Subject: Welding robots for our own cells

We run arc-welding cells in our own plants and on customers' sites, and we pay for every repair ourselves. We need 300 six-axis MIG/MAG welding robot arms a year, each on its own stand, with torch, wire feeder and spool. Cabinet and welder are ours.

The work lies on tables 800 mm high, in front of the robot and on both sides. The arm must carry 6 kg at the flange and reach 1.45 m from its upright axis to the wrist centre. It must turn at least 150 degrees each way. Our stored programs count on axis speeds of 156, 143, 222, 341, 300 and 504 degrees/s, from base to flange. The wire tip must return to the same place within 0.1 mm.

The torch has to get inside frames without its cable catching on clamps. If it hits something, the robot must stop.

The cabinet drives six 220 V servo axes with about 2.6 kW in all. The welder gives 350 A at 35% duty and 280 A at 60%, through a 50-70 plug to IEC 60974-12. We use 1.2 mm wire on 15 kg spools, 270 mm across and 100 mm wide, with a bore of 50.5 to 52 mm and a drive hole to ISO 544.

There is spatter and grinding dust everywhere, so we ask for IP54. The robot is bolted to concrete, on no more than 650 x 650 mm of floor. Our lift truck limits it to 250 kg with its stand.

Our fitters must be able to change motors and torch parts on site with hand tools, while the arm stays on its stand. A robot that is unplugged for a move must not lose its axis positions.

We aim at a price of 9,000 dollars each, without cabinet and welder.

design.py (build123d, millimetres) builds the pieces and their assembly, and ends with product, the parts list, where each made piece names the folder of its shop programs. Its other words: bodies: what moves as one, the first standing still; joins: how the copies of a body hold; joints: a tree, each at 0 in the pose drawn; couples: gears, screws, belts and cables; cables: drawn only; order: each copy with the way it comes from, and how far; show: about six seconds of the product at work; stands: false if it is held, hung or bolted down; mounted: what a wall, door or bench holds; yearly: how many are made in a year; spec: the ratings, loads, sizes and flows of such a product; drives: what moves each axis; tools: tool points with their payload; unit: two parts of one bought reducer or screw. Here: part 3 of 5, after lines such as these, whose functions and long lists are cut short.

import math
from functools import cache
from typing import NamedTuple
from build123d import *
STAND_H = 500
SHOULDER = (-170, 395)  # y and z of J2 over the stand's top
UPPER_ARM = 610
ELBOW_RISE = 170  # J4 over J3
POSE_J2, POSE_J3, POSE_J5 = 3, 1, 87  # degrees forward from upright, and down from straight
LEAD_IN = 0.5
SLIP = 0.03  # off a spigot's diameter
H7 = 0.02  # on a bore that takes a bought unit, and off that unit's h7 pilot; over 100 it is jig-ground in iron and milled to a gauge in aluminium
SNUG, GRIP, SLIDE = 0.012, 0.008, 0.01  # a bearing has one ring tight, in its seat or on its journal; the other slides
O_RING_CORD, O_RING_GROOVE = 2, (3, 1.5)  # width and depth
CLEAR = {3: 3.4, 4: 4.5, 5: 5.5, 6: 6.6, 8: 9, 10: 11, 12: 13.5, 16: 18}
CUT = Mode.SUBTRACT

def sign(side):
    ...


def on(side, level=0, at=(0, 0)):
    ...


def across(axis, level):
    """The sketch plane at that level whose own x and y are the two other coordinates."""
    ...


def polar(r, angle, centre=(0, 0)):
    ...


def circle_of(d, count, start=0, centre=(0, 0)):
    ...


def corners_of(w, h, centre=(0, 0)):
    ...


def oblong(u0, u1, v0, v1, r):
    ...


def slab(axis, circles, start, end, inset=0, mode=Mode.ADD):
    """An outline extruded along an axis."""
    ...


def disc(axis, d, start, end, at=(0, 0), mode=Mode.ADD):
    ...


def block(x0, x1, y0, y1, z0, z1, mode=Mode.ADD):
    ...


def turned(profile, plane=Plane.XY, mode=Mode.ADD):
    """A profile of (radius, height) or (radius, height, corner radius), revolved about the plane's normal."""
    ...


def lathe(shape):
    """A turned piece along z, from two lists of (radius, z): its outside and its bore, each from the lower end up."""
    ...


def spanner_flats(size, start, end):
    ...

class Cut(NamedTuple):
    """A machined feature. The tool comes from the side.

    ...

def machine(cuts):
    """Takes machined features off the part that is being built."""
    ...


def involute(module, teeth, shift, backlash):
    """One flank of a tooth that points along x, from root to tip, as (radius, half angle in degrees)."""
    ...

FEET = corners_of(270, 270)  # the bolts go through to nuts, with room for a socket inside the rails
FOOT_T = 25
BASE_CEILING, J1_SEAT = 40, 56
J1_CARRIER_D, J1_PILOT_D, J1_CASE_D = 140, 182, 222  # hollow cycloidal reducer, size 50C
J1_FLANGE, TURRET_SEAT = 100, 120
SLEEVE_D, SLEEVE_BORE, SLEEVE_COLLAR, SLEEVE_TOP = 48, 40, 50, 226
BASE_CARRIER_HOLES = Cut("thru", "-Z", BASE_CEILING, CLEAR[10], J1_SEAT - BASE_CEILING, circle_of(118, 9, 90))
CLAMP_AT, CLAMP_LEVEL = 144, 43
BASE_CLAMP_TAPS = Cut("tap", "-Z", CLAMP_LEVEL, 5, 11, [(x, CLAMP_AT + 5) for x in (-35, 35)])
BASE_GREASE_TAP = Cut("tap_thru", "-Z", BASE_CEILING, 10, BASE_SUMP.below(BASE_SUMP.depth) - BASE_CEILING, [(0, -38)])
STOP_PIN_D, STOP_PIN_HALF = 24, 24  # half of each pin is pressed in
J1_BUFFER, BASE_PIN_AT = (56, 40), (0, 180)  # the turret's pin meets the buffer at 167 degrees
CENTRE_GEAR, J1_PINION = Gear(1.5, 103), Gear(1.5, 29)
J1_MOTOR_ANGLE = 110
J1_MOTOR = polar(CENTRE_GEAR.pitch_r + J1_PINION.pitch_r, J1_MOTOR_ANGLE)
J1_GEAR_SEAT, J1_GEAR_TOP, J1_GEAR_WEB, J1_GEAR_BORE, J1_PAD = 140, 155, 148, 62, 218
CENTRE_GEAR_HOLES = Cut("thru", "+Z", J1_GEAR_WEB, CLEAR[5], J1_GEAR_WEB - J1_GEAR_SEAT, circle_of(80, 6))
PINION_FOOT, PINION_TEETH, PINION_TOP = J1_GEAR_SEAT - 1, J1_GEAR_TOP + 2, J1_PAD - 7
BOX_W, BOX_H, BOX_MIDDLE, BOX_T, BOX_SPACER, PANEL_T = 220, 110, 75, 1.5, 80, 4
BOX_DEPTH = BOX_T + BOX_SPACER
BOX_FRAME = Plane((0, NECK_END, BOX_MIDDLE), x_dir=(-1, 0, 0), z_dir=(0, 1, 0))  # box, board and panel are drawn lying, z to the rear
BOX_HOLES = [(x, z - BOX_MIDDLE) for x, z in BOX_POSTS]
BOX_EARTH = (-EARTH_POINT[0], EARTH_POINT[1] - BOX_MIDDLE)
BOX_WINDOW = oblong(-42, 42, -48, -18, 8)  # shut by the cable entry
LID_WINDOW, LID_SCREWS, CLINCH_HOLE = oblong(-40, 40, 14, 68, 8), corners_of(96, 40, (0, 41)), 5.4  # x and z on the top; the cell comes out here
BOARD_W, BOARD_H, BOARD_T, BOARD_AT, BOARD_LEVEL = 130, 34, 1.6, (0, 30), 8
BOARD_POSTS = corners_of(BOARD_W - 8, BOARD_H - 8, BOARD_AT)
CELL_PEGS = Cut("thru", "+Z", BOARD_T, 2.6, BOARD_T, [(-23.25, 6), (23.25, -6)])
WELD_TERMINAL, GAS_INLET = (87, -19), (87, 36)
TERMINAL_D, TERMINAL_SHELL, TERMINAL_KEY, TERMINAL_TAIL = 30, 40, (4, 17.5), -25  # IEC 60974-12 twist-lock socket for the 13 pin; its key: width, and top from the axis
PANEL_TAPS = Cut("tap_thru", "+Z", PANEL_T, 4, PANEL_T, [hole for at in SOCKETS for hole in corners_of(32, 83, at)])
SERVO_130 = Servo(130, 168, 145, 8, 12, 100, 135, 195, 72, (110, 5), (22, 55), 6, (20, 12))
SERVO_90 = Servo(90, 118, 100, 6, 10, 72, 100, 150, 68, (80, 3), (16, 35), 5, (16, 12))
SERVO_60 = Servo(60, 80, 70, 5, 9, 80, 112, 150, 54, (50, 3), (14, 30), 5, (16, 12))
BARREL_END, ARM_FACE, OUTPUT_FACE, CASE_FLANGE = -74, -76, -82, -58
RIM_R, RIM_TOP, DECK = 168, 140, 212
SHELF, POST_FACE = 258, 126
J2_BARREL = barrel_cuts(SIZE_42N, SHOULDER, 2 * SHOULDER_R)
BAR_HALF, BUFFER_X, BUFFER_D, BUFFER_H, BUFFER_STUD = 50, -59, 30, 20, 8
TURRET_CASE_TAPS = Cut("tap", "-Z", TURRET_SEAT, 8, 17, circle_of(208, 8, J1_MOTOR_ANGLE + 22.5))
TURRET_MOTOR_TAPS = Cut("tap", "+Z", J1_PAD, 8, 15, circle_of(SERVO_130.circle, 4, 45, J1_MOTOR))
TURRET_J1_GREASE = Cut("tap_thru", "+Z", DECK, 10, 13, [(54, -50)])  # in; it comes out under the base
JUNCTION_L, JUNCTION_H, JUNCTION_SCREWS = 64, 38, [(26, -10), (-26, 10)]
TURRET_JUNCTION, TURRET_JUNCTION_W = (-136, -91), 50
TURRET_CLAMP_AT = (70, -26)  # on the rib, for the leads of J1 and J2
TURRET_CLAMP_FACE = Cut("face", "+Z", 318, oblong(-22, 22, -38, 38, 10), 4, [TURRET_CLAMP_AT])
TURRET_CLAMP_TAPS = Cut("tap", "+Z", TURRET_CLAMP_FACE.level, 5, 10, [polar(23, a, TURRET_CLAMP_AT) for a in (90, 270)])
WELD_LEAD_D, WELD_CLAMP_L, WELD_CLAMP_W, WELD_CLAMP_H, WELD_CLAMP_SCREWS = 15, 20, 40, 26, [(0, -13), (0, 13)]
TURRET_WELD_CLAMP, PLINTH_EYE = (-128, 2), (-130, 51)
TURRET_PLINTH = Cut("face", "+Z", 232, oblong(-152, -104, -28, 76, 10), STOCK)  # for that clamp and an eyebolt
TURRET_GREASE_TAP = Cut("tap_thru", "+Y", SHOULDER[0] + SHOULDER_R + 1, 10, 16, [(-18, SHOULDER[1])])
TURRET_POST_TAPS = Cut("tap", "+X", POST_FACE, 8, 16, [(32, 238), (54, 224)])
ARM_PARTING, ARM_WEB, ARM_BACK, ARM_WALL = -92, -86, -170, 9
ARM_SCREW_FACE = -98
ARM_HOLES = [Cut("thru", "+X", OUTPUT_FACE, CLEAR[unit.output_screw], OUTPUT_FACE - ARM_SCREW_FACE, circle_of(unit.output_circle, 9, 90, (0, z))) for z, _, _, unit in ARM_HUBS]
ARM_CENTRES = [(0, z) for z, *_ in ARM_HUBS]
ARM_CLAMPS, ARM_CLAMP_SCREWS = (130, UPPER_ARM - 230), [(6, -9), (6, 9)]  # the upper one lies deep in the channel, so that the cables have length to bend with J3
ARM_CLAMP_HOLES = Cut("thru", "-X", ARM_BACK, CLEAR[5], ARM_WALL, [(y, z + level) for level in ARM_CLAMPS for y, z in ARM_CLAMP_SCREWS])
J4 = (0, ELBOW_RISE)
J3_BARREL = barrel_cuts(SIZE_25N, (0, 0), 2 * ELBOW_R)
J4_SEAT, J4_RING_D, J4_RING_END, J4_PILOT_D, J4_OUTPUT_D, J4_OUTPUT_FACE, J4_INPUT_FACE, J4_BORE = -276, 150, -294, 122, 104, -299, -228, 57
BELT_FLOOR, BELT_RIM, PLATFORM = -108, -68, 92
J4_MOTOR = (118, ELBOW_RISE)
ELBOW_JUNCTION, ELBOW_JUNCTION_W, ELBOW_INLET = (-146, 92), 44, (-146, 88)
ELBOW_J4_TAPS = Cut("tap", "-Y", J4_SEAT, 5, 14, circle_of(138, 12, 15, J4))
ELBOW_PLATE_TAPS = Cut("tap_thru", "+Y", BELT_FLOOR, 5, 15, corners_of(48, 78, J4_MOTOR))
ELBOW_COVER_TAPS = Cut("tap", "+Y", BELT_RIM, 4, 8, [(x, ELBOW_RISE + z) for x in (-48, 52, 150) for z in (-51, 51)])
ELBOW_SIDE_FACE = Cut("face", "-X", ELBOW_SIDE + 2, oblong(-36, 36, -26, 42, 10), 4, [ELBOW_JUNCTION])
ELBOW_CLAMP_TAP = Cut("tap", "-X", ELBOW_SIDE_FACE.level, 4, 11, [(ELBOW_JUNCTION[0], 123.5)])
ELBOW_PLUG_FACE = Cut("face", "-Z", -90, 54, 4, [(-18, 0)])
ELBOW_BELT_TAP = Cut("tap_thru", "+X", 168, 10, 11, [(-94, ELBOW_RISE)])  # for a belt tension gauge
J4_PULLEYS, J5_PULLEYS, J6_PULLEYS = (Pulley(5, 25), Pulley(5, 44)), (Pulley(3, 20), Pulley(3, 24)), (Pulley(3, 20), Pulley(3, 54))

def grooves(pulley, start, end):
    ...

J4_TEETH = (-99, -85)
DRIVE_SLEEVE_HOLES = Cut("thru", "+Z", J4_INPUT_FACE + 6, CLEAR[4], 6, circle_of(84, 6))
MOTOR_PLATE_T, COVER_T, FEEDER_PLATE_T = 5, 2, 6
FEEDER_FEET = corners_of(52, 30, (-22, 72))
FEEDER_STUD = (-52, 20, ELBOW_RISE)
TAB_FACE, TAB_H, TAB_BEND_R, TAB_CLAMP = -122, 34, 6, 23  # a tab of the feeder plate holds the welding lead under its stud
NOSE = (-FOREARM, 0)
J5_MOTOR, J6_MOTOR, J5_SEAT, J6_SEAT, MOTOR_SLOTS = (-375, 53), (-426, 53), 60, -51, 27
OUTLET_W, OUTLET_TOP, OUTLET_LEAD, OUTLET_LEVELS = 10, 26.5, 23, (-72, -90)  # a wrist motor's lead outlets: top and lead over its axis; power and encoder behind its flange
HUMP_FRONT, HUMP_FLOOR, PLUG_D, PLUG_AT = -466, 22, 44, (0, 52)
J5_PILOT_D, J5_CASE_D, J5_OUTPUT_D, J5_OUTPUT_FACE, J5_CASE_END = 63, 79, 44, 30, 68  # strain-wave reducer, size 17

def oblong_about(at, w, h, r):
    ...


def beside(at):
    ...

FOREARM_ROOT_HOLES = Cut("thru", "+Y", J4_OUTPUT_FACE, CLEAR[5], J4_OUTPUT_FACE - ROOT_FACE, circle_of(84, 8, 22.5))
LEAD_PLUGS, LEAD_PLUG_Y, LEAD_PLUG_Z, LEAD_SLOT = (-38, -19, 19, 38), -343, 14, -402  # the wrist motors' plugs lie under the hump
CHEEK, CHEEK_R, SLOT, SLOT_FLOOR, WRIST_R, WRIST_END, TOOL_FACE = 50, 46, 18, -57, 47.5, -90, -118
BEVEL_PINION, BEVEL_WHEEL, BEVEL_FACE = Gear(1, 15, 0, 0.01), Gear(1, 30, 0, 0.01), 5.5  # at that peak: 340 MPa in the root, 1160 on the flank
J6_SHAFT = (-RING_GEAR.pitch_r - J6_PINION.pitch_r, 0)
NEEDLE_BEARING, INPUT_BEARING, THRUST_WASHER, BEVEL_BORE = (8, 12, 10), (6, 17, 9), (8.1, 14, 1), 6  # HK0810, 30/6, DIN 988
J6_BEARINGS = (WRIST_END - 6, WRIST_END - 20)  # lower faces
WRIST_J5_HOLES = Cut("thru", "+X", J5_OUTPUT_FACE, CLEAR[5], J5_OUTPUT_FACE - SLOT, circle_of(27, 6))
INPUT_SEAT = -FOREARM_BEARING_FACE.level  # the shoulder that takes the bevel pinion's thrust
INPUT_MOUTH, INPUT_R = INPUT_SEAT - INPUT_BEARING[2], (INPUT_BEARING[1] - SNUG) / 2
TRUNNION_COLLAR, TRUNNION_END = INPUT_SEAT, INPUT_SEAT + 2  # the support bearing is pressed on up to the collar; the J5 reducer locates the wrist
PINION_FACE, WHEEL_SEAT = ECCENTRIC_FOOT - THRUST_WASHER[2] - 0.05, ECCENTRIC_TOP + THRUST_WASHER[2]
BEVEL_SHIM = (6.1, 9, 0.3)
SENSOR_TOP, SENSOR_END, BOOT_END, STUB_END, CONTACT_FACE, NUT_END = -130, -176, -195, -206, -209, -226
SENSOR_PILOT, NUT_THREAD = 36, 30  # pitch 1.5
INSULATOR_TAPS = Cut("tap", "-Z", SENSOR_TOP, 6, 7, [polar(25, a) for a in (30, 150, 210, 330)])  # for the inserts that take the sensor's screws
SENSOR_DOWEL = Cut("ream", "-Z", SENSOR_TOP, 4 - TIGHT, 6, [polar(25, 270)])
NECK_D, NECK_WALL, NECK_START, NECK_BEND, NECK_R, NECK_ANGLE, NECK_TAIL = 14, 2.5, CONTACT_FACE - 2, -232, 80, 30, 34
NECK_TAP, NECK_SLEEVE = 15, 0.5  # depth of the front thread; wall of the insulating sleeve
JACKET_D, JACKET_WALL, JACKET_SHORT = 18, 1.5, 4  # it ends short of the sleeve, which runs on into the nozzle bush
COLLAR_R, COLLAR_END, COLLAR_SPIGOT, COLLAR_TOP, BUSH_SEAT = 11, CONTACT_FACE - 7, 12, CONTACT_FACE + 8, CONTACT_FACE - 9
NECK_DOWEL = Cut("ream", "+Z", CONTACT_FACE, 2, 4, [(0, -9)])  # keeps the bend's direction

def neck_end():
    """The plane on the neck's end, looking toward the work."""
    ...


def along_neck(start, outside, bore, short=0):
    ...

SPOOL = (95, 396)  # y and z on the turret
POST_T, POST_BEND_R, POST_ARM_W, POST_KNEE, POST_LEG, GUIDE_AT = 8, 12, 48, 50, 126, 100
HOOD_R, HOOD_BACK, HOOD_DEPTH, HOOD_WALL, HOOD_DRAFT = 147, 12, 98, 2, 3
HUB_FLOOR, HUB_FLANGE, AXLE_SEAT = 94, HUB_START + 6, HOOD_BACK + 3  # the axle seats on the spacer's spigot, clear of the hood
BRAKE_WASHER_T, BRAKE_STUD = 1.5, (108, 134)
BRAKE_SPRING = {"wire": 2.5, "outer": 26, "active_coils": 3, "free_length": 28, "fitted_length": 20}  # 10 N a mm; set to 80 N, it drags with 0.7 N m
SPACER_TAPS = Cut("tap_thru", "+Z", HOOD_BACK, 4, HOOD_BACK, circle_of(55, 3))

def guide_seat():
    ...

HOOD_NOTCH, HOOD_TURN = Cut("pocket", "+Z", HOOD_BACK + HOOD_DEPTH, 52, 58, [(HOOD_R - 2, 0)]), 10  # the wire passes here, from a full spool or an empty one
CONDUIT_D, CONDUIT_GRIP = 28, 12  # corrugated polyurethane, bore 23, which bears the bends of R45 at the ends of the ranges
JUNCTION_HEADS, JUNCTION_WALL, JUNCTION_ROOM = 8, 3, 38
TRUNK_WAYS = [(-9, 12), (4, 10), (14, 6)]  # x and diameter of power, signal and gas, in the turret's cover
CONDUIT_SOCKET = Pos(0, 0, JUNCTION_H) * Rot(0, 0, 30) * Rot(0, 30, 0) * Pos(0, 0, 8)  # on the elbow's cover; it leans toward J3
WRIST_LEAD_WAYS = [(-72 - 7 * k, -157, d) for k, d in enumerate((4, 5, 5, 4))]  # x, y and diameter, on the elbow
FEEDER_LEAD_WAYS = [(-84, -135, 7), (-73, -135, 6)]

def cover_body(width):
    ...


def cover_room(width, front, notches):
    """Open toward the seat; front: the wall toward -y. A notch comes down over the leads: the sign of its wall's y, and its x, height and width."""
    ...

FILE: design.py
@cache
def make_turret_harness_cover():
    """It clamps the trunks and the conduit on the shelf."""
    with BuildPart() as cover:
        cover_body(TURRET_JUNCTION_W)
        cover_room(TURRET_JUNCTION_W, CONDUIT_GRIP, [*((1, x, d, d) for x, d in TRUNK_WAYS), (-1, 0, CONDUIT_D, CONDUIT_D)])
    return cover.part


@cache
def make_elbow_harness_cover():
    """The conduit is bonded into its socket when the loom is made."""
    socket, r = Plane(CONDUIT_SOCKET), CONDUIT_D / 2
    with BuildPart() as cover:
        cover_body(ELBOW_JUNCTION_W)
        turned([(0, -19), (r + JUNCTION_WALL, -19), (r + JUNCTION_WALL, CONDUIT_GRIP), (0, CONDUIT_GRIP)], socket)
        cover_room(ELBOW_JUNCTION_W, JUNCTION_WALL + 0.5, [(-1, y - ELBOW_JUNCTION[0], JUNCTION_H - 5, d + 2) for _, y, d in (WRIST_LEAD_WAYS[1], FEEDER_LEAD_WAYS[0])])
        turned([(0, -20), (r - 1, -20), (r - 1, 0), (r, 0), (r, CONDUIT_GRIP - 1), (r + 1, CONDUIT_GRIP), (0, CONDUIT_GRIP)], socket, CUT)
    return cover.part


# ================================================================ bought parts, modelled simply
HEAD = {3: 5.5, 4: 7, 5: 8.5, 6: 10, 8: 13, 10: 16, 12: 18, 16: 24}
KEY = {3: 2.5, 4: 3, 5: 4, 6: 5, 8: 6, 10: 8, 12: 10, 16: 14}


def hexagon(flats, start, end, mode=Mode.ADD):
    with BuildSketch(Plane.XY.offset(start)) as shape:
        RegularPolygon(flats / 2, 6, major_radius=False)
    extrude(shape.sketch, end - start, mode=mode)


@cache
def make_screw(standard, d, length):
    tip = [(0, -length), (d / 2 - min(0.12 * d, 0.6), -length), (d / 2, min(0.12 * d, 0.6) - length), (d / 2, 0)]
    with BuildPart() as screw:
        if standard == "ISO4762":
            turned([*tip, (HEAD[d] / 2, 0), (HEAD[d] / 2, 0.9 * d), (HEAD[d] / 2 - 0.1 * d, d), (0, d)])
            hexagon(KEY[d], 0.45 * d, d, CUT)
        elif standard == "ISO7380":
            turned([*tip, (0.95 * d, 0), (0.95 * d, 0.08 * d), (0.86 * d, 0.22 * d), (0.39 * d, 0.55 * d), (0, 0.55 * d)])
            hexagon(0.6 * d, 0.2 * d, d, CUT)
        else:
            turned([*tip, (0, 0)])
            hexagon(d / 2, -0.39 * length, 0, CUT)
    return screw.part


@cache
def make_ring(bore, outside, width):
    """Washers, shims and needle bearings."""
    with BuildPart() as ring:
        lathe(([(outside / 2, 0), (outside / 2, width)], [(bore / 2, 0), (bore / 2, width)]))
    return ring.part


@cache
def make_circlip(bore, outside, width):
    with BuildPart() as clip:
        disc("Z", outside, 0, width)
        for side in (-1, 1):
            disc("Z", 8, 0, width, (side * 6, bore / 2 + 3.4))
            disc("Z", 3, 0, width, (side * 6, bore / 2 + 3.8), CUT)
        disc("Z", bore, 0, width, mode=CUT)
        block(-2.5, 2.5, 0, outside, 0, width, CUT)
    return clip.part


def race(size, play=0):
    """Where a ball bearing's rings part; the balls are a rib on the inner ring"""
    bore, outside, width = size
    r = round(bore / 2 + 0.16 * (outside - bore), 1) + play
    return [(r, 0), (r, 0.3 * width - play / 4), (r + 2, 0.3 * width - play / 4), (r + 2, 0.7 * width + play / 4), (r, 0.7 * width + play / 4), (r, width)]


@cache
def make_inner_ring(size):
    with BuildPart() as ring:
        lathe((race(size), [(size[0] / 2, 0), (size[0] / 2, size[2])]))
    return ring.part


@cache
def make_outer_ring(size):
    with BuildPart() as ring:
        lathe(([(size[1] / 2, 0), (size[1] / 2, size[2])], race(size, 0.1)))
    return ring.part


@cache
def make_dowel(d, length):
    with BuildPart() as dowel:
        lathe(([(0.4 * d, 0), (d / 2, 0.1 * d), (d / 2, length - 0.1 * d), (0.4 * d, length)], []))
    return dowel.part


@cache
def make_nut(d, flats, height):
    with BuildPart() as nut:
        hexagon(flats, 0, height)
        disc("Z", d, 0, height, mode=CUT)
    return nut.part


@cache
def make_lock_nut():
    with BuildPart() as nut:
        hexagon(16, 0, 8.4)
        turned([(0, 8.4), (7.5, 8.4), (6.4, 11.4), (0, 11.4)])
        disc("Z", 10, 0, 11.4, mode=CUT)
    return nut.part


@cache
def make_clinch_nut():
    with BuildPart() as nut:
        lathe(([(CLINCH_HOLE / 2, -0.9), (CLINCH_HOLE / 2, 0), (3.95, 0), (3.95, 2)], [(2, -0.9), (2, 2)]))
    return nut.part


@cache
def make_o_ring(bore):
    with BuildPart() as ring:
        Torus((bore + O_RING_CORD) / 2, O_RING_CORD / 2)
    return ring.part


def pilot_ring(pilot_d):
    return make_o_ring(pilot_d - 2 * O_RING_GROOVE[1])


def face_ring(groove, k=0):
    """The O-ring as it lies on its groove's floor."""
    return on(groove.side, groove.below(groove.depth - O_RING_CORD / 2), groove.spots[k]) * make_o_ring(groove.size - 2 * O_RING_CORD)


def o_ring_groove(pilot_d, level):
    width, depth = O_RING_GROOVE
    turned([(pilot_d / 2 - depth, level - width / 2), (pilot_d / 2, level - width / 2), (pilot_d / 2, level + width / 2), (pilot_d / 2 - depth, level + width / 2)], mode=CUT)


@cache
def make_lip_seal():
    with BuildPart() as seal:
        turned([(31, 0), (31, 8), (25.5, 8), (SLEEVE_D / 2 - 0.3, 3), (24.6, 1.5), (27, 6), (29, 6), (29, 0)])
    return seal.part


@cache
def make_buffer():
    with BuildPart() as buffer:
        turned([(0, -10), (BUFFER_STUD / 2, -10), (BUFFER_STUD / 2, 0), (BUFFER_D / 2, 0), (BUFFER_D / 2, BUFFER_H, 2), (0, BUFFER_H)])
    return buffer.part


@cache
def make_j1_buffer():
    with BuildPart() as buffer:
        slab("Z", oblong_about((0, 0), *J1_BUFFER, 10), 0, STOP_PIN_HALF)
        disc("Z", STOP_PIN_D - 0.6, 0, STOP_PIN_HALF, mode=CUT)
    return buffer.part


# ---------------------------------------------------------------- servo motors
def servo_outline(servo, start, end, relieved):
    with BuildSketch(Plane.XY.offset(-end)) as shape:
        Rectangle(servo.frame, servo.frame)
        Circle(servo.corner_d / 2, mode=Mode.INTERSECT)
        if relieved:
            with PolarLocations(servo.circle / 2 + servo.screw, 4, 45):
                SlotCenterToCenter(2 * servo.screw, HEAD[servo.screw] + 3, mode=CUT)
    extrude(shape.sketch, end - start)


def servo_sockets(servo):
    """Where the power plug and the encoder plug seat: (y, z)."""
    return (servo.frame / 2 + 5, -(servo.stator + servo.brake) / 2), (servo.cap_d / 2 + 5, -(servo.brake + servo.length) / 2)


def socket(d, y, z):
    block(-d * 0.7, d * 0.7, y - 10, y, z - d * 0.65, z + d * 0.65)
    disc("Y", d, y, y + 8, (0, z))


def lead_outlet(servo, level):
    """The lead leaves it toward -x, and lies on the motor."""
    block(0, OUTLET_W, 0.36 * servo.frame, OUTLET_TOP, level - OUTLET_W / 2, level + OUTLET_W / 2)


def servo_holes(servo):
    return Cut("thru", "+Z", 0, CLEAR[servo.screw], servo.flange, circle_of(servo.circle, 4, 45))


def end_tap(servo):
    return Cut("tap", "+Z", servo.shaft[1], 6 if servo.shaft[0] > 20 else 5, 17 if servo.shaft[0] > 20 else 12)


@cache
def make_servo_stator(servo):
    with BuildPart() as stator:
        servo_outline(servo, 0, servo.flange, False)
        servo_outline(servo, servo.flange, servo.stator, True)
        disc("Z", servo.spigot[0] - H7, 0, servo.spigot[1])
        with PolarLocations(servo.frame / 2, 4):
            with GridLocations(1, 0.2 * servo.frame, 1, 2):
                with Locations((0, 0, -(servo.flange + servo.stator) / 2)):
                    Box(0.03 * servo.frame, 0.12 * servo.frame, servo.stator - servo.flange - 8, mode=CUT)
        disc("Z", 0.55 * servo.frame + 1, -servo.stator, -servo.flange, mode=CUT)
        disc("Z", 1.25 * servo.shaft[0] + 0.1, -servo.flange, servo.spigot[1], mode=CUT)
        machine([servo_holes(servo)])
    return stator.part


@cache
def make_servo_brake(servo):
    with BuildPart() as brake:
        servo_outline(servo, servo.stator, servo.brake, True)
        with BuildSketch(Plane.XY.offset(-servo.stator)) as seam:
            Circle(servo.frame)
            Rectangle(0.97 * servo.frame, 0.97 * servo.frame, mode=CUT)
        extrude(seam.sketch, -0.02 * servo.frame, mode=CUT)
        if servo.sockets:
            socket(servo.sockets[0], *servo_sockets(servo)[0])
        else:
            lead_outlet(servo, OUTLET_LEVELS[0])
        disc("Z", 0.7 * servo.shaft[0] + 0.1, -servo.brake, -servo.stator, mode=CUT)
        disc("Z", 0.62 * servo.frame + 1, -servo.stator - 8.3, -servo.stator - 3.7, mode=CUT)
    return brake.part


@cache
def make_servo_encoder(servo):
    r, lid, seam = servo.cap_d / 2, 0.25 * servo.cap_d - servo.length, 0.02 * servo.cap_d
    with BuildPart() as encoder:
        turned([(0, -servo.length), (r, -servo.length, 0.2 * r), (r, lid - seam), (r - seam, lid), (r, lid + seam), (r, -servo.brake), (0, -servo.brake)])
        if servo.sockets:
            socket(servo.sockets[1], *servo_sockets(servo)[1])
        else:
            lead_outlet(servo, OUTLET_LEVELS[1])
        disc("Z", 0.75 * servo.cap_d, -servo.brake - 12, -servo.brake, mode=CUT)
    return encoder.part


@cache
def make_servo_rotor(servo):
    (d, length), tail = servo.shaft, 0.35 * servo.shaft[0]
    with BuildPart() as rotor:
        steps = [(0.33 * servo.cap_d, -servo.brake - 9), (tail, -servo.brake - 7), (0.31 * servo.frame, -servo.stator - 8), (tail, -servo.stator - 4),
                 (0.275 * servo.frame, 4 - servo.stator), (0.625 * d, -servo.flange - 0.2), (d / 2 - 0.005, servo.spigot[1] + 2), (0, length)]
        lathe(([p for (r, z), (_, top) in zip(steps, steps[1:]) for p in ((r, z), (r, top))], []))
        if servo.key:
            block(0, d / 2 + servo.key / 2 - 0.5, 0.01 - servo.key / 2, servo.key / 2 - 0.01, servo.spigot[1] + 6, length - 3)
            machine([end_tap(servo)])
        else:
            block(d / 2 - 0.5, d, -d, d, 8, length, CUT)
    return rotor.part


PLUG_LENGTH = 26


@cache
def make_plug(d):
    with BuildPart() as plug:
        lathe(([(d / 2 + 2.5, 0), (d / 2 + 2.5, 10), (d / 2 + 1, 11), (d / 2 + 1, 20), (d / 2 - 1, PLUG_LENGTH)], []))
        disc("Z", d, 0, 9, mode=CUT)
    return plug.part


def keyed_bore(servo, start, end):
    disc("Z", servo.shaft[0], start, end, mode=CUT)
    block(0, servo.shaft[0] / 2 + servo.key / 2 - 0.2, -servo.key / 2, servo.key / 2, start, end, CUT)


# ---------------------------------------------------------------- reducers; z is the level along the joint
J1_CARRIER_TAPS = Cut("tap", "-Z", J1_SEAT, 10, 17, BASE_CARRIER_HOLES.spots)
J1_INPUT_TAPS = Cut("tap_thru", "+Z", J1_GEAR_SEAT, 5, 10, CENTRE_GEAR_HOLES.spots)
J1_GREASE_WAYS = [Cut("thru", "+Z", 130, d, depth, circle_of(86, 3, 30)) for d, depth in ((8, 130 - J1_SEAT), (17, 8))]  # along its three cranks
J1_O_RING = TURRET_SEAT + 4  # well under the floor of the pinion's well


def main_bearing(r, start, end, play=0):
    """The rollers of a reducer's own bearing, as a rib in a groove."""
    return [(r, start - play), (r + 5, start - play), (r + 5, end + play), (r, end + play)]


@cache
def make_j1_reducer_case():
    with BuildPart() as case:
        pilot, bore = (J1_PILOT_D - H7) / 2, J1_CARRIER_D / 2 + 0.05
        lathe(([(88, 66), (88, J1_FLANGE), (J1_CASE_D / 2, J1_FLANGE), (J1_CASE_D / 2, TURRET_SEAT), (pilot, TURRET_SEAT), (pilot, 133), (pilot - 1, 134)], [(bore, 66), *main_bearing(bore, 80, 96, 0.1), (bore, 134)]))
        o_ring_groove(J1_PILOT_D, J1_O_RING)
        machine([Cut("thru", "+Z", TURRET_SEAT, CLEAR[8], TURRET_SEAT - J1_FLANGE, TURRET_CASE_TAPS.spots)])
    return case.part


@cache
def make_j1_reducer_carrier():
    with BuildPart() as carrier:
        r = (J1_CARRIER_D - H7) / 2
        lathe(([(r, J1_SEAT), *main_bearing(r, 80, 96), (r, 129.8)], [(26, J1_SEAT), (26, 96.9), (38.1, 96.9), (38.1, 107.1), (33.6, 107.1), (33.6, 129.8)]))
        machine([J1_CARRIER_TAPS, *J1_GREASE_WAYS])
    return carrier.part


@cache
def make_j1_reducer_input():
    with BuildPart() as gear:
        pilot = (J1_GEAR_BORE - SLIP) / 2
        lathe(([(38, 97), (38, 107), (33.5, 107), (33.5, 130), (48, 130), (48, J1_GEAR_SEAT), (pilot, J1_GEAR_SEAT), (pilot, J1_GEAR_SEAT + 5)], [(25, 97), (25, J1_GEAR_SEAT + 5)]))
        machine([J1_INPUT_TAPS])
    return gear.part


def carrier_taps(unit):
    return Cut("tap", "-Z", OUTPUT_FACE, unit.output_screw, 22, circle_of(unit.output_circle, 9, 90))


@cache
def make_cycloidal_case(unit):
    with BuildPart() as case:
        neck, pilot, bore = (unit.case_circle - HEAD[unit.case_screw]) / 2 - 1, (unit.pilot_d - H7) / 2, unit.output_d / 2 + 0.05
        lathe(([(neck, BARREL_END), (neck, CASE_FLANGE), (unit.outer_d / 2, CASE_FLANGE), (unit.outer_d / 2, unit.seat), (pilot, unit.seat), (pilot, unit.back - 1), (pilot - 1, unit.back)], [(bore, BARREL_END), *main_bearing(bore, -56, -44, 0.1), (bore, unit.back)]))
        o_ring_groove(unit.pilot_d, unit.seat + 8)
        machine([Cut("thru", "+Z", unit.seat, CLEAR[unit.case_screw], unit.seat - CASE_FLANGE, circle_of(unit.case_circle, 16, 11.25))])
    return case.part


@cache
def make_cycloidal_carrier(unit):
    with BuildPart() as carrier:
        r, bore = (unit.output_d - H7) / 2, unit.gear_d / 2 + 0.1
        lathe(([(r - LEAD_IN, OUTPUT_FACE), (r, OUTPUT_FACE + LEAD_IN), *main_bearing(r, -56, -44), (r, unit.back)], [(bore, OUTPUT_FACE), (bore, unit.back)]))
        machine([carrier_taps(unit)])
    return carrier.part


@cache
def make_input_gear(unit):
    """Drawn in its motor's frame."""
    servo = unit.servo
    start, end = servo.spigot[1] + 2, servo.shaft[1] + 10
    with BuildPart() as gear:
        disc("Z", unit.gear_d, start, end)
        keyed_bore(servo, start, servo.shaft[1] + 1)
        disc("Z", CLEAR[end_tap(servo).size], start, end, mode=CUT)
    return gear.part


J4_HEADS = J4_RING_END + 5.5
J4_OUTPUT_TAPS = Cut("tap", "-Z", J4_OUTPUT_FACE, 5, 12, FOREARM_ROOT_HOLES.spots)
J4_INPUT_TAPS = Cut("tap_thru", "+Z", J4_INPUT_FACE, 4, 10, DRIVE_SLEEVE_HOLES.spots)


@cache
def make_j4_reducer_case():
    with BuildPart() as case:
        pilot, bore = (J4_PILOT_D - H7) / 2, J4_OUTPUT_D / 2 + 0.05
        lathe(([(J4_RING_D / 2, J4_RING_END), (J4_RING_D / 2, J4_SEAT), (pilot, J4_SEAT), (pilot, -259), (57, -257), (57, -240)], [(bore, J4_RING_END), *main_bearing(bore, -290, -278, 0.1), (bore, -262), (40.1, -262), (40.1, -240)]))
        spots = circle_of(138, 12, 15)
        machine([Cut("thru", "-Z", J4_RING_END, CLEAR[5], J4_SEAT - J4_RING_END, spots), Cut("thru", "-Z", J4_RING_END, 9.5, J4_HEADS - J4_RING_END, spots)])
    return case.part


@cache
def make_j4_reducer_output():
    with BuildPart() as output:
        r = (J4_OUTPUT_D - H7) / 2
        lathe(([(r, J4_OUTPUT_FACE), *main_bearing(r, -290, -278), (r, -262.2)], [(J4_BORE / 2, J4_OUTPUT_FACE), (J4_BORE / 2, -262.2)]))
        machine([J4_OUTPUT_TAPS])
    return output.part


@cache
def make_j4_wave_generator():
    with BuildPart() as generator:
        lathe(([(40, -262), (40, J4_INPUT_FACE - 10), (48, J4_INPUT_FACE - 10), (48, J4_INPUT_FACE), (32 - SLIP / 2, J4_INPUT_FACE), (32 - SLIP / 2, J4_INPUT_FACE + 3.5)], [(J4_BORE / 2, -262), (J4_BORE / 2, J4_INPUT_FACE + 3.5)]))
        machine([J4_INPUT_TAPS])
    return generator.part


J5_OUTPUT_TAPS = Cut("tap", "-Z", J5_OUTPUT_FACE, 5, 10, WRIST_J5_HOLES.spots)


@cache
def make_j5_reducer_case():
    with BuildPart() as case:
        pilot, bore = (J5_PILOT_D - H7) / 2, J5_OUTPUT_D / 2 + 0.1
        lathe(([(pilot, 37), (pilot, J5_SEAT), (J5_CASE_D / 2, J5_SEAT), (J5_CASE_D / 2, J5_CASE_END)], [(bore, 37), *main_bearing(bore, 41, 48, 0.1), (bore, 56.5), (15.1, 56.5), (15.1, 66), (4.1, 66), (4.1, J5_CASE_END)]))
        machine([Cut("thru", "+Z", J5_CASE_END, CLEAR[4], J5_CASE_END - J5_SEAT, circle_of(71, 6, 30))])
    return case.part


@cache
def make_j5_reducer_output():
    with BuildPart() as output:
        r = (J5_OUTPUT_D - H7) / 2
        lathe(([(r, J5_OUTPUT_FACE), *main_bearing(r, 41, 48), (r, 56.3)], []))
        machine([J5_OUTPUT_TAPS])
    return output.part


@cache
def make_j5_wave_generator():
    with BuildPart() as generator:
        lathe(([(15, 56.6), (15, 65.8), (3.995, 65.8), (3.995, 88)], []))
        block(3.5, 5, -5, 5, J5_CASE_END + 1, 88, CUT)
    return generator.part


# ---------------------------------------------------------------- belts and bevel gears
HUB_LENGTH, PULLEY_FLANGE, NARROW_TEETH = 7, 1.5, 10
J5_PULLEY_AT, J6_PULLEY_AT = 70, -57
J4_PULLEY_END = SERVO_60.shaft[1] + 0.5


def toothed(pulley, start, end, flanged=True):
    disc("Z", 2 * pulley.r, start, end)
    grooves(pulley, start, end)
    for a, b in ((start - PULLEY_FLANGE, start), (end, end + PULLEY_FLANGE)) if flanged else ():
        disc("Z", 2 * pulley.r + 5, a, b)


def set_screw_tap(r, z, bore):
    return Cut("tap_thru", "+X", r, 3, r - bore / 2 + 0.6, [(0, z)])


def bore_flat(start, end):
    """Makes a bore of 6 a D, which drives on the shaft's flat."""
    block(2.51, 3.2, -2, 2, start, end)


@cache
def make_hub_pulley(pulley):
    with BuildPart() as wheel:
        toothed(pulley, HUB_LENGTH + PULLEY_FLANGE, HUB_LENGTH + PULLEY_FLANGE + NARROW_TEETH)
        disc("Z", 15, 0, HUB_LENGTH)
        disc("Z", 8, 0, 30, mode=CUT)
        machine([set_screw_tap(7.5, HUB_LENGTH / 2, 8)])
    return wheel.part


@cache
def make_j6_input_pulley():
    with BuildPart() as wheel:
        toothed(J6_PULLEYS[1], 1.5, 1.5 + NARROW_TEETH, False)
        disc("Z", 9, INPUT_SEAT - TRUNNION_END, 1.5)
        disc("Z", INPUT_BEARING[0], -5, 30, mode=CUT)
        bore_flat(3, 1.5 + NARROW_TEETH)
        machine([set_screw_tap(J6_PULLEYS[1].r, 6.5, INPUT_BEARING[0])])
    return wheel.part


@cache
def make_j4_motor_pulley():
    """Drawn in its motor's frame."""
    with BuildPart() as wheel:
        toothed(J4_PULLEYS[0], *(level - BELT_FLOOR for level in J4_TEETH))
        disc("Z", 26, SERVO_60.spigot[1] + 2, J4_PULLEY_END)
        keyed_bore(SERVO_60, 0, J4_PULLEY_END)
    return wheel.part


def make_belt(axis, pulleys, centres, start, end):
    path = [(*at, pulley.r) for at, pulley in zip(centres, pulleys)]
    with BuildPart() as belt:
        slab(axis, path, start, end, inset=-0.35 * pulleys[0].pitch)
        slab(axis, path, start, end, mode=CUT)
    return belt.part


def bevel(gear, mate, back, phase):
    """Straight teeth about z with the apex at the origin; back continues the blank's profile from the heel to the toe."""
    cone = math.atan2(gear.teeth, mate.teeth)
    heel, out = Vector(gear.pitch_r, 0, -mate.pitch_r), Vector(math.cos(cone), 0, math.sin(cone))
    toe = 1 - BEVEL_FACE / heel.length
    root, rim = heel - out * 1.25 * gear.module, heel - out * 2.2 * gear.module
    turned([(rim.X * toe, rim.Z * toe), (root.X * toe, root.Z * toe), (root.X, root.Z), (rim.X, rim.Z), (back[0][0], rim.Z), *back, (back[-1][0], rim.Z * toe)])
    flank = [polar(r, a) for r, a in involute(gear.module, gear.teeth / math.cos(cone), gear.shift, gear.backlash)]
    flank = [(u - gear.pitch_r / math.cos(cone), v) for u, v in [(flank[0][0] - 0.4, flank[0][1]), *flank]]
    section = flank + [(u, -v) for u, v in flank[::-1]]
    with BuildPart(mode=Mode.PRIVATE) as tooth:
        loft([Face(Wire.make_polygon([(heel + out * u + Vector(0, v, 0)) * k for u, v in section])) for k in (0.995, toe + 0.005)], ruled=True)
    with PolarLocations(0, gear.teeth, phase):
        add(tooth.part)


BEVEL_SET_SCREW = set_screw_tap(6.5, -13, BEVEL_BORE)


@cache
def make_bevel_pinion():
    shoulder, end, r = BEVEL_SHIM[2] - INPUT_MOUTH - J6_SHAFT[0], -TRUNNION_END - 11.5 - J6_SHAFT[0], (INPUT_BEARING[0] - SLIDE) / 2
    with BuildPart() as pinion:
        bevel(BEVEL_PINION, BEVEL_WHEEL, [(4.2, shoulder), (r, shoulder), (r, end), (0, end)], 0)
        block(-5, 5, 2.5, 5, end, end + 9, CUT)
    return pinion.part


@cache
def make_bevel_wheel():
    with BuildPart() as wheel:
        bevel(BEVEL_WHEEL, BEVEL_PINION, [(6.5, WHEEL_SEAT), (BEVEL_BORE / 2, WHEEL_SEAT)], 180 / BEVEL_WHEEL.teeth)
        bore_flat(WHEEL_SEAT, -8)
        machine([BEVEL_SET_SCREW])
    return wheel.part


# ---------------------------------------------------------------- welding gear and electrics
CABLE_SEAT, SWIVEL_FOOT, SENSOR_HEADS = -150, -162, SENSOR_TOP - 14


@cache
def make_collision_sensor():
    """The housing; its spring and its switch are left undrawn"""
    pilot = (SENSOR_PILOT - SLIP) / 2
    with BuildPart() as sensor:
        lathe(([(NUT_THREAD / 2, STUB_END), (NUT_THREAD / 2, SENSOR_END), (34, SENSOR_END, 2), (37.5, -164, 20), (37.5, -146, 20), (33, -135, 3), (34, SENSOR_TOP), (pilot, SENSOR_TOP), (pilot, TOOL_FACE - 2)],
               [(12.5, STUB_END), (12.5, SWIVEL_FOOT - 2), (16, SWIVEL_FOOT - 2), (16, TOOL_FACE - 2)]))
        spots = INSULATOR_TAPS.spots
        machine([Cut("pocket", "-Z", SENSOR_END, 8, SENSOR_HEADS - SENSOR_END, spots), Cut("thru", "-Z", SENSOR_HEADS, CLEAR[4], SENSOR_TOP - SENSOR_HEADS, spots), SENSOR_DOWEL._replace(side="+Z", size=4 + SLIDE)])
    return sensor.part


@cache
def make_sensor_liner():
    with BuildPart() as liner:
        lathe(([(12.5, CONTACT_FACE - 1), (12.5, SWIVEL_FOOT - 2), (16, SWIVEL_FOOT - 2), (16, TOOL_FACE - 2)], [(COLLAR_R, CONTACT_FACE - 1), (COLLAR_R, SWIVEL_FOOT), (14.2, SWIVEL_FOOT), (14.2, TOOL_FACE - 2)]))
    return liner.part


@cache
def make_sensor_conductor():
    with BuildPart() as conductor:
        lathe(([(COLLAR_R, CONTACT_FACE), (COLLAR_R, SWIVEL_FOOT), (8, SWIVEL_FOOT), (8, SWIVEL_FOOT + 3), (10, SWIVEL_FOOT + 3), (10, SWIVEL_FOOT + 7)],
               [(COLLAR_SPIGOT / 2, CONTACT_FACE), (COLLAR_SPIGOT / 2, COLLAR_TOP + 0.5), (3.5, COLLAR_TOP + 0.5), (3.5, SWIVEL_FOOT + 7)]))
        machine([NECK_DOWEL._replace(side="-Z", size=2 + SLIDE, depth=5)])
    return conductor.part


@cache
def make_sensor_swivel():
    """The torch cable ends here, and keeps it from turning with J6."""
    with BuildPart() as swivel:
        lathe(([(14, SWIVEL_FOOT + 0.1), (14, CABLE_SEAT)], [(8.05, SWIVEL_FOOT + 0.1), (8.05, SWIVEL_FOOT + 2.95), (10.05, SWIVEL_FOOT + 2.95), (10.05, SWIVEL_FOOT + 7.05), (3.5, SWIVEL_FOOT + 7.05), (3.5, CABLE_SEAT)]))
    return swivel.part


@cache
def make_sensor_boot():
    with BuildPart() as boot:
        lathe(([(17, BOOT_END), (18, BOOT_END + 5, 4), (30, SENSOR_END - 3), (30, SENSOR_END)], [(NUT_THREAD / 2 - 0.8, BOOT_END), (NUT_THREAD / 2 - 0.8, SENSOR_END)]))
    return boot.part

@cache
def make_neck_sleeve():
    with BuildPart() as sleeve:
        along_neck(COLLAR_END, NECK_D + 2 * NECK_SLEEVE, NECK_D)
    return sleeve.part


# The torch's consumables are drawn along z from the neck's end toward the work.
# Neck, diffuser, bush and nozzle screw together, M10 x 1 and M14 x 1; the gas runs round the wire liner.
@cache
def make_gas_diffuser():
    with BuildPart() as diffuser:
        lathe(([(4.4, -13), (5, -12.4), (5, -2), (4.3, -2), (4.3, 0), (7, 0), (7, 3), (4.3, 3), (4.3, 5), (5, 5), (5, 19.3), (4.3, 20), (4.3, 31.5), (3.8, 32)], [(2.5, -13), (2.5, 24), (3, 24), (3, 32)]))
        spanner_flats(12, 0, 3)
        machine([Cut("thru", side, sign(side) * 4.3, 2, 2.2, [(0, 22)]) for side in ("+X", "-X", "+Y", "-Y")])
    return diffuser.part


@cache
def make_nozzle_bush():
    """Its skirt covers the diffuser's collar and laps over the sleeve."""
    skirt, r = 0.5 - JACKET_SHORT, NECK_D / 2 + NECK_SLEEVE + 0.1
    with BuildPart() as bush:
        lathe(([(JACKET_D / 2, skirt), (JACKET_D / 2, 5), (7, 5), (7, 19.4), (6.4, 20)], [(r, skirt), (r, 3), (5, 3), (5, 20)]))
    return bush.part


@cache
def make_nozzle():
    with BuildPart() as nozzle:
        lathe(([(8.5, 5), (8.5, 29), (7.8, 30), (7.8, 46), (6.8, 60)], [(7, 5), (7, 22), (6.5, 22), (6.5, 42), (5.75, 60)]))
    return nozzle.part


@cache
def make_contact_tip():
    with BuildPart() as tip:
        lathe(([(3, 25), (3, 32), (4, 32), (4, 46), (2.5, 59)], [(0.65, 25), (0.65, 59)]))
    return tip.part


FEEDER_BASE = PLATFORM + FEEDER_PLATE_T
FEEDER_TAPS = Cut("tap", "-Z", FEEDER_BASE, 6, 12, FEEDER_FEET)
FEEDER_OUTLET, FEEDER_INLET = -22, 178


@cache
def make_wire_feeder():
    with BuildPart() as feeder:
        slab("Z", oblong(-58, 14, 10, 100, 8), FEEDER_BASE, FEEDER_BASE + 16)  # foot
        disc("X", 56, -64, 20, (62, FEEDER_BASE + 30))  # geared motor
        slab("X", oblong(6, 160, ELBOW_RISE - 32, ELBOW_RISE + 46, 8), -34, -10)  # roll plate
        for at in corners_of(44, 31, (80, ELBOW_RISE)):
            disc("X", 30, -10, 7, at)  # drive and pressure rolls
        for y in (56, 104):
            slab("X", oblong(y - 22, y + 22, ELBOW_RISE + 31, ELBOW_RISE + 42, 4), -10, 9)  # pressure arms
            disc("Z", 14, ELBOW_RISE + 40, ELBOW_RISE + 60, (-1, y))
        disc("Y", 38, FEEDER_OUTLET, 30, J4)  # torch connector
        disc("Y", 24, 128, FEEDER_INLET - 16, J4)  # wire inlet
        disc("Y", 14, 128, FEEDER_INLET, J4)
        slab("X", oblong(14, 40, FEEDER_BASE + 10, FEEDER_BASE + 44, 4), -44, 30)  # gas valve
        disc("X", 14, 30, 62, (27, FEEDER_BASE + 33))
        disc("X", 16, FEEDER_STUD[0], -30, FEEDER_STUD[1:])  # welding stud
        machine([FEEDER_TAPS])
    return feeder.part


SOCKET_FLANGE, SOCKET_BACK = 4, -16


def socket_housing():
    """With its two levers open."""
    slab("Z", oblong(-21.5, 21.5, -46.5, 46.5, 5), 0, SOCKET_FLANGE)
    slab("Z", oblong(-21.5, 21.5, -36.5, 36.5, 5), SOCKET_FLANGE, 28)
    slab("Z", oblong(-17, 17, -32, 32, 2), SOCKET_BACK, 0)
    for end in (-1, 1):
        disc("X", 6, -28.5, 28.5, (end * 14, 16))
        disc("X", 6, -28.5, 28.5, (end * 51, 20))
        for side in (-1, 1):
            slab("X", [(end * 14, 16, 5), (end * 51, 20, 3.5)], side * 26, side * 28.5)
    slab("Z", oblong(-17, 17, -32, 32, 2), 12, 28, mode=CUT)
    machine([Cut("thru", "+Z", SOCKET_FLANGE, CLEAR[4], SOCKET_FLANGE, corners_of(32, 83))])


@cache
def make_power_socket():
    with BuildPart() as housing:
        socket_housing()
        for d, y, columns, rows in ((4, -16, 3, 2), (1.6, 16, 5, 5)):
            with Locations((0, y, 12)):
                with GridLocations(28 / columns, 24 / rows, columns, rows):
                    Cylinder(d / 2, 10, align=(Align.CENTER, Align.CENTER, Align.MIN))
    return housing.part


@cache
def make_signal_socket():
    with BuildPart() as housing:
        socket_housing()
        slab("Z", oblong(-15, 15, -28, 28, 2), 12, 26)
        with Locations((0, 0, 26)):
            with GridLocations(4.5, 7, 6, 7):
                Hole(1, 8)
    return housing.part


@cache
def make_bulkhead(d, head, height, bore):
    with BuildPart() as bulkhead:
        lathe(([(d / 2, -16), (d / 2, 0), (head / 2, 0), (head / 2, 6), (head / 2 - 3, 8), (head / 2 - 3, height)], []))
        disc("Z", bore, 2, height, mode=CUT)
    return bulkhead.part


TERMINAL_TAP = Cut("tap", "-Z", TERMINAL_TAIL, 10, 16)
LUG_T, LUG_BARREL, LUG_END, LUG_TURN = 4, 17, 33, 193  # the lug points at its way in the cable entry


@cache
def make_welding_terminal():
    r, shell, (key, top) = TERMINAL_D / 2, TERMINAL_SHELL / 2, TERMINAL_KEY
    with BuildPart() as terminal:
        lathe(([(10, TERMINAL_TAIL), (10, -18), (r, -18), (r, 0), (shell, 0), (shell, 6), (shell - 3, 20)], []))
        block(-key / 2, key / 2, 0, top, 0.5 - PANEL_T, 0)
        disc("Z", 13, -2, 20, mode=CUT)
        machine([TERMINAL_TAP])
    return terminal.part


@cache
def make_welding_lug():
    with BuildPart() as lug:
        slab("Z", [(0, 0, 11), (16, 0, 6)], -LUG_T, 0)
        disc("X", LUG_BARREL, 15, LUG_END, (0, -LUG_T))
        disc("Z", 10.5, -LUG_T, 0, mode=CUT)
    return lug.part


@cache
def make_battery_cell():
    """The cell in its clip holder, drawn as one from the board's face"""
    with BuildPart() as cell:
        block(-29, 29, -8, 8, 0, 2)
        for end in (-1, 1):
            block(end * 25, end * 29, -8, 8, 0, 13)
        disc("X", 14.5, -25.25, 25.25, (0, 9))
        for at in CELL_PEGS.spots:
            disc("Z", CELL_PEGS.size, -BOARD_T, 1, at)
    return cell.part


@cache
def make_box_spacer():
    with BuildPart() as spacer:
        hexagon(8, 0, BOX_SPACER)
        disc("Z", 5, -10, 0)
        machine([Cut("tap", "+Z", BOX_SPACER, 5, 10)])
    return spacer.part


@cache
def make_grommet(d, wall, opening=0):
    with BuildPart() as grommet:
        r = d / 2
        turned([(opening / 2, 2), (r + 3, 2), (r + 3, 0), (r, 0), (r, -wall), (r + 0.6, -wall - 0.2), (r - 1, -wall - 3), (r - 2, -wall - 3), (r - 2, 0), (opening / 2, 0)])
    return grommet.part


BASE_CLAMP_WAYS = [(22, 20, 12), (6, 20, 10), (-11, 21, WELD_LEAD_D), (-26, 20, 6),  # x, z and diameter of power trunk, signal trunk, welding lead and gas
                   (12, 34, 8), (24, 34, 8), (-9, 34, 6), (1, 34, 6)]  # power of J1 and J2, and their encoders
ENTRY_RISE, ENTRY_FACES = 16, (-3, BOX_T + 3)  # the ways lie so much higher in the box's wall
TURRET_CLAMP_WAYS, TURRET_CLAMP_H = [(13.5, 8), (-4.5, 8), (4.5, 6), (-13.5, 6)], 16  # y and diameter, in the order of the upper row
ARM_CLAMP_WAYS = [(-143, -13, CONDUIT_D), (-143, 19, WELD_LEAD_D)]  # x, y and diameter of conduit and welding lead
ARM_CABLE_EXIT = UPPER_ARM - 125  # at rest both lie straight up to here, under the channel's mouth
ARM_CLAMP_TAPS = Cut("tap", "-X", ARM_BACK + ARM_WALL, 5, 13, ARM_CLAMP_SCREWS)
LEAD_CLAMP_Z, LEAD_CLAMP_TOP = (119, 128), -100
LEAD_PLUG_NECK, LEAD_PLUG_LENGTH = (9, 14), 44  # diameter and length where the clamp grips; length of the mated pair


@cache
def make_cable_entry():
    with BuildPart() as entry:
        slab("Z", BOX_WINDOW, 0, BOX_T)
        slab("Z", BOX_WINDOW, BOX_T, ENTRY_FACES[1], inset=-3)
        slab("Z", BOX_WINDOW, ENTRY_FACES[0], 0, inset=-0.8)
        for x, z, d in BASE_CLAMP_WAYS:
            disc("Z", d, *ENTRY_FACES, (-x, z + ENTRY_RISE - BOX_MIDDLE), CUT)
    return entry.part


@cache
def make_turret_lead_clamp():
    with BuildPart() as clamp:
        slab("Z", oblong(-8, 8, -30, 30, 3), 0, TURRET_CLAMP_H)
        for y, d in TURRET_CLAMP_WAYS:
            disc("X", d, -8, 8, (y, TURRET_CLAMP_H / 2), CUT)
        machine([Cut("thru", "+Z", TURRET_CLAMP_H, CLEAR[5], TURRET_CLAMP_H, [(0, y - TURRET_CLAMP_AT[1]) for _, y in TURRET_CLAMP_TAPS.spots])])
    return clamp.part


@cache
def make_welding_lead_clamp():
    with BuildPart() as clamp:
        slab("Z", oblong_about((0, 0), WELD_CLAMP_L, WELD_CLAMP_W, 3), 0, WELD_CLAMP_H)
        disc("X", WELD_LEAD_D, -WELD_CLAMP_L, WELD_CLAMP_L, (0, WELD_CLAMP_H / 2), CUT)
        machine([Cut("thru", "+Z", WELD_CLAMP_H, CLEAR[5], WELD_CLAMP_H, WELD_CLAMP_SCREWS)])
    return clamp.part


@cache
def make_plug_clamp():
    """Drawn from the hump's floor, about its screw."""
    half, (d, length), depth = (LEAD_PLUGS[3] - LEAD_PLUGS[2]) / 2, LEAD_PLUG_NECK, HUMP_FLOOR - LEAD_PLUG_Z
    with BuildPart() as clamp:
        slab("Y", oblong(-half - 7, half + 7, -depth - 7, 0, 2), 1 - length / 2, length / 2 - 1)
        for side in (-1, 1):
            disc("Y", d, -length, length, (side * half, -depth), CUT)
        disc("Z", CLEAR[4], -depth - 7, 0, mode=CUT)
    return clamp.part


@cache
def make_lead_plug():
    """Socket and plug, drawn mated"""
    r, neck = LEAD_PLUG_NECK[0] / 2, LEAD_PLUG_NECK[1]
    with BuildPart() as plug:
        lathe(([(r, 0), (r, neck), (6, neck), (6, 22), (7, 22), (7, 32), (6, 32), (6, 39), (4, LEAD_PLUG_LENGTH)], []))
    return plug.part


@cache
def make_lead_clamp():
    with BuildPart() as clamp:
        slab("X", oblong(-162, -129, *LEAD_CLAMP_Z, 4), ELBOW_SIDE_FACE.level, LEAD_CLAMP_TOP)
        for x, y, d in WRIST_LEAD_WAYS + FEEDER_LEAD_WAYS:
            disc("Z", d, *LEAD_CLAMP_Z, (x, y), CUT)
        disc("X", CLEAR[4], ELBOW_SIDE_FACE.level, LEAD_CLAMP_TOP, ELBOW_CLAMP_TAP.spots[0], CUT)
    return clamp.part


@cache
def make_earth_lug():
    with BuildPart() as lug:
        slab("Z", [(0, 0, 5), (-9, 0, 2.5)], 0, 1)
        disc("X", 5.5, -8, -16, (0, 2.75))
        disc("Z", 5.3, 0, 1, mode=CUT)
    return lug.part


@cache
def make_base_cable_clamp():
    with BuildPart() as clamp:
        slab("Z", oblong(-42, 42, CLAMP_AT - 10, CLAMP_AT + 10, 9), 7, CLAMP_LEVEL)
        for x, z, d in BASE_CLAMP_WAYS:
            disc("Y", d, CLAMP_AT - 10, CLAMP_AT + 10, (x, z), CUT)
        machine([Cut("thru", "-Z", 7, CLEAR[5], CLAMP_LEVEL - 7, BASE_CLAMP_TAPS.spots)])
    return clamp.part


@cache
def make_arm_cable_clamp():
    with BuildPart() as clamp:
        slab("Z", oblong(ARM_CLAMP_TAPS.level, -125, -30, 30, 3), -15, 15)
        for x, y, d in ARM_CLAMP_WAYS:
            disc("Z", d, -15, 15, (x, y), CUT)
        machine([ARM_CLAMP_TAPS])
    return clamp.part


# ================================================================ where the links stand
FLOOR = Location()
BASE = Pos(0, 0, STAND_H)
ARM = BASE * Pos(0, *SHOULDER) * Rot(POSE_J2, 0, 0)
ELBOW = ARM * Pos(0, 0, UPPER_ARM) * Rot(POSE_J3, 0, 0)
FORE = ELBOW * Pos(0, 0, ELBOW_RISE)
WRIST = FORE * Pos(0, *NOSE) * Rot(POSE_J5 - 90, 0, 0)
TIP = WRIST * Location(neck_end())
BOX = BASE * Location(BOX_FRAME)
PANEL = BOX * Pos(0, 0, BOX_DEPTH + PANEL_T)
POST = BASE * Location(across("X", POST_FACE))
HOLDER = BASE * on("+X", POST_FACE + POST_T, SPOOL)
HOOD = HOLDER * Rot(0, 0, HOOD_TURN)
GUIDE = POST * Location(guide_seat())
BRAKE_AT = HUB_FLOOR + BRAKE_WASHER_T + BRAKE_SPRING["fitted_length"]
J1_INPUT = BASE * Rot(0, 0, J1_MOTOR_ANGLE + 180 / CENTRE_GEAR.teeth)
PINION = BASE * Pos(*J1_MOTOR) * Rot(0, 0, J1_MOTOR_ANGLE + 180)
M1 = BASE * on("-Z", J1_PAD, J1_MOTOR) * Rot(0, 0, -90)
M2 = BASE * on("-X", 0, SHOULDER) * Rot(0, 0, -90)
M3 = ELBOW * on("-X") * Rot(0, 0, 180)
M4 = ELBOW * on("+Y", BELT_FLOOR, J4_MOTOR)
M5 = FORE * on("+X", J5_SEAT, J5_MOTOR)
M6 = FORE * on("-X", J6_SEAT, J6_MOTOR) * Rot(0, 0, 180)
PLUGGED = ((M1, SERVO_130), (M2, SERVO_130), (M3, SERVO_90), (M4, SERVO_60))
ROLL = FORE * on("+Y")
BEND = FORE * on("+X", 0, NOSE)
APEX = WRIST * Pos(*J6_SHAFT)
J6_PULLEY = WRIST * on("-X", -TRUNNION_END)
THIN_BEARINGS = (FORE * on("+X", -TRUNNION_COLLAR, NOSE), *(WRIST * Pos(0, 0, z) for z in J6_BEARINGS))
JUNCTIONS = (BASE * on("+Z", SHELF, TURRET_JUNCTION), ELBOW * on("-X", ELBOW_SIDE_FACE.level, ELBOW_JUNCTION))
WELD_CLAMPS = (BASE * on("+Z", TURRET_PLINTH.level, TURRET_WELD_CLAMP) * Rot(0, 0, 180), ELBOW * on("-X", TAB_FACE, (FEEDER_STUD[1], PLATFORM + TAB_CLAMP)) * Rot(0, 0, -90))  # the lead runs along their x
LUG = PANEL * Pos(*WELD_TERMINAL, TERMINAL_TAIL) * Rot(0, 0, LUG_TURN)


def plug_seats(motor, servo):
    return [motor * on("+Y", y, (0, z)) for y, z in servo_sockets(servo)]


class Screws(NamedTuple):
    body: str
    frame: Location
    side: str  # where the heads look
    level: float  # under the heads
    spots: list
    d: int
    length: int
    standard: str = "ISO4762"


CENTRE = [(0, 0)]
PLATE_SLOTS = beside((0, 0))
OUTPUT_WASHERS = ((10.5, 20, 2), (8.4, 16, 1.6))  # hardened, on the upper arm's aluminium
# Cap screws are class 12.9; those that bear on bare aluminium are tightened as 8.8, the lug's in its brass to 20 N m, and those on plastics or laminate to 1.5 N m. All get thread lock; those that touch ABS or PC have a dry nylon patch instead.
SCREWS = {
    "Base bolt": Screws("base", BASE, "+Z", FOOT_T + 3, FEET, 16, 65),
    "J1 grease outlet plug": Screws("base", BASE, "-Z", BASE_CEILING, BASE_GREASE_TAP.spots, 10, 10, "ISO4026"),
    "Lug screw": Screws("base", LUG, "-Z", -LUG_T - 2, CENTRE, 10, 20),
    "J1 carrier screw": Screws("base", BASE, "-Z", BASE_CEILING, BASE_CARRIER_HOLES.spots, 10, 30),
    "Base clamp screw": Screws("base", BASE, "-Z", 7, BASE_CLAMP_TAPS.spots, 5, 45),
    "Earth screw": Screws("base", BOX, "+Z", BOX_T + 2, [BOX_EARTH], 5, 12),
    "Board screw": Screws("base", BOX, "+Z", BOARD_LEVEL + BOARD_T, BOARD_POSTS, 3, 8),
    "Socket screw": Screws("base", PANEL, "+Z", SOCKET_FLANGE, PANEL_TAPS.spots, 4, 8),
    "Panel screw": Screws("base", PANEL, "+Z", 0, BOX_HOLES, 5, 10, "ISO7380"),
    "Lid screw": Screws("base", BOX, "+Y", BOX_H / 2 + BOX_T, LID_SCREWS, 4, 6, "ISO7380"),
    "Centre gear screw": Screws("j1 input", J1_INPUT, "+Z", J1_GEAR_WEB, CENTRE_GEAR_HOLES.spots, 5, 16),
    "J1 pinion screw": Screws("j1 motor", PINION, "-Z", PINION_FOOT - 3, CENTRE, 6, 40),
    "J1 case screw": Screws("turret", BASE, "-Z", J1_FLANGE, TURRET_CASE_TAPS.spots, 8, 35),
    "J1 motor screw": Screws("turret", BASE, "+Z", J1_PAD + SERVO_130.flange, TURRET_MOTOR_TAPS.spots, 8, 25),
    "J1 grease plug": Screws("turret", BASE, "+Z", DECK, TURRET_J1_GREASE.spots, 10, 10, "ISO4026"),
    "J2 case screw": Screws("turret", BASE, "-X", CASE_FLANGE, J2_BARREL["case taps"].spots, 6, 35),
    "J2 motor screw": Screws("turret", BASE, "+X", SERVO_130.flange, J2_BARREL["motor taps"].spots, 8, 22),
    "J2 grease plug": Screws("turret", BASE, "+Y", TURRET_GREASE_TAP.below(1), TURRET_GREASE_TAP.spots, 10, 10, "ISO4026"),
    "Turret welding clamp screw": Screws("turret", WELD_CLAMPS[0], "+Z", WELD_CLAMP_H, WELD_CLAMP_SCREWS, 5, 35),
    "Turret junction screw": Screws("turret", JUNCTIONS[0], "+Z", JUNCTION_HEADS, JUNCTION_SCREWS, 5, 16),
    "Post screw, thread lock": Screws("turret", POST, "+Z", POST_T, TURRET_POST_TAPS.spots, 8, 20),
    "Axle screw": Screws("turret", POST, "-Z", 0, [SPOOL], 12, 40),
    "Hood screw": Screws("turret", HOOD, "+Z", HOOD_BACK + HOOD_WALL, SPACER_TAPS.spots, 4, 10, "ISO7380"),
    "Turret clamp screw": Screws("turret", BASE, "+Z", TURRET_CLAMP_FACE.level + TURRET_CLAMP_H, TURRET_CLAMP_TAPS.spots, 5, 25),
    "J2 gear screw": Screws("j2 motor", M2, "+Z", SERVO_130.shaft[1] + 10, CENTRE, 6, 25),
    "J2 output screw": Screws("upper arm", ARM, "-X", ARM_SCREW_FACE - OUTPUT_WASHERS[0][2], ARM_HOLES[0].spots, 10, 35),
    "J3 output screw": Screws("upper arm", ARM, "-X", ARM_SCREW_FACE - OUTPUT_WASHERS[1][2], ARM_HOLES[1].spots, 8, 35),
    "Arm clamp screw": Screws("upper arm", ARM, "-X", ARM_BACK, ARM_CLAMP_HOLES.spots, 5, 20, "ISO7380"),
    "Grease outlet plug": Screws("upper arm", ARM, "-X", ARM_SCREW_FACE, ARM_CENTRES, 10, 10, "ISO4026"),
    "J3 case screw": Screws("elbow", ELBOW, "-X", CASE_FLANGE, J3_BARREL["case taps"].spots, 5, 30),
    "J3 motor screw": Screws("elbow", ELBOW, "+X", SERVO_90.flange, J3_BARREL["motor taps"].spots, 6, 20),
    "J3 grease plug": Screws("elbow", ELBOW, "-Z", ELBOW_PLUG_FACE.level, ELBOW_PLUG_FACE.spots, 10, 10, "ISO4026"),
    "J3 gear screw": Screws("j3 motor", M3, "+Z", SERVO_90.shaft[1] + 10, CENTRE, 5, 20),
    "J4 case screw": Screws("elbow", ELBOW, "-Y", J4_HEADS, ELBOW_J4_TAPS.spots, 5, 25),
    "J4 plate screw": Screws("elbow", ELBOW, "+Y", BELT_FLOOR + MOTOR_PLATE_T, ELBOW_PLATE_TAPS.spots, 5, 16),
    "J4 motor screw": Screws("elbow", M4, "-Z", -SERVO_60.flange, servo_holes(SERVO_60).spots, 5, 14),
    "J4 cover screw": Screws("elbow", ELBOW, "+Y", BELT_RIM + COVER_T, ELBOW_COVER_TAPS.spots, 4, 8, "ISO7380"),
    "Belt case plug": Screws("elbow", ELBOW, "+X", ELBOW_BELT_TAP.level, ELBOW_BELT_TAP.spots, 10, 10, "ISO4026"),
    "Elbow junction screw": Screws("elbow", JUNCTIONS[1], "+Z", JUNCTION_HEADS, JUNCTION_SCREWS, 5, 16),
    "Lead clamp screw": Screws("elbow", ELBOW, "-X", LEAD_CLAMP_TOP, ELBOW_CLAMP_TAP.spots, 4, 45),
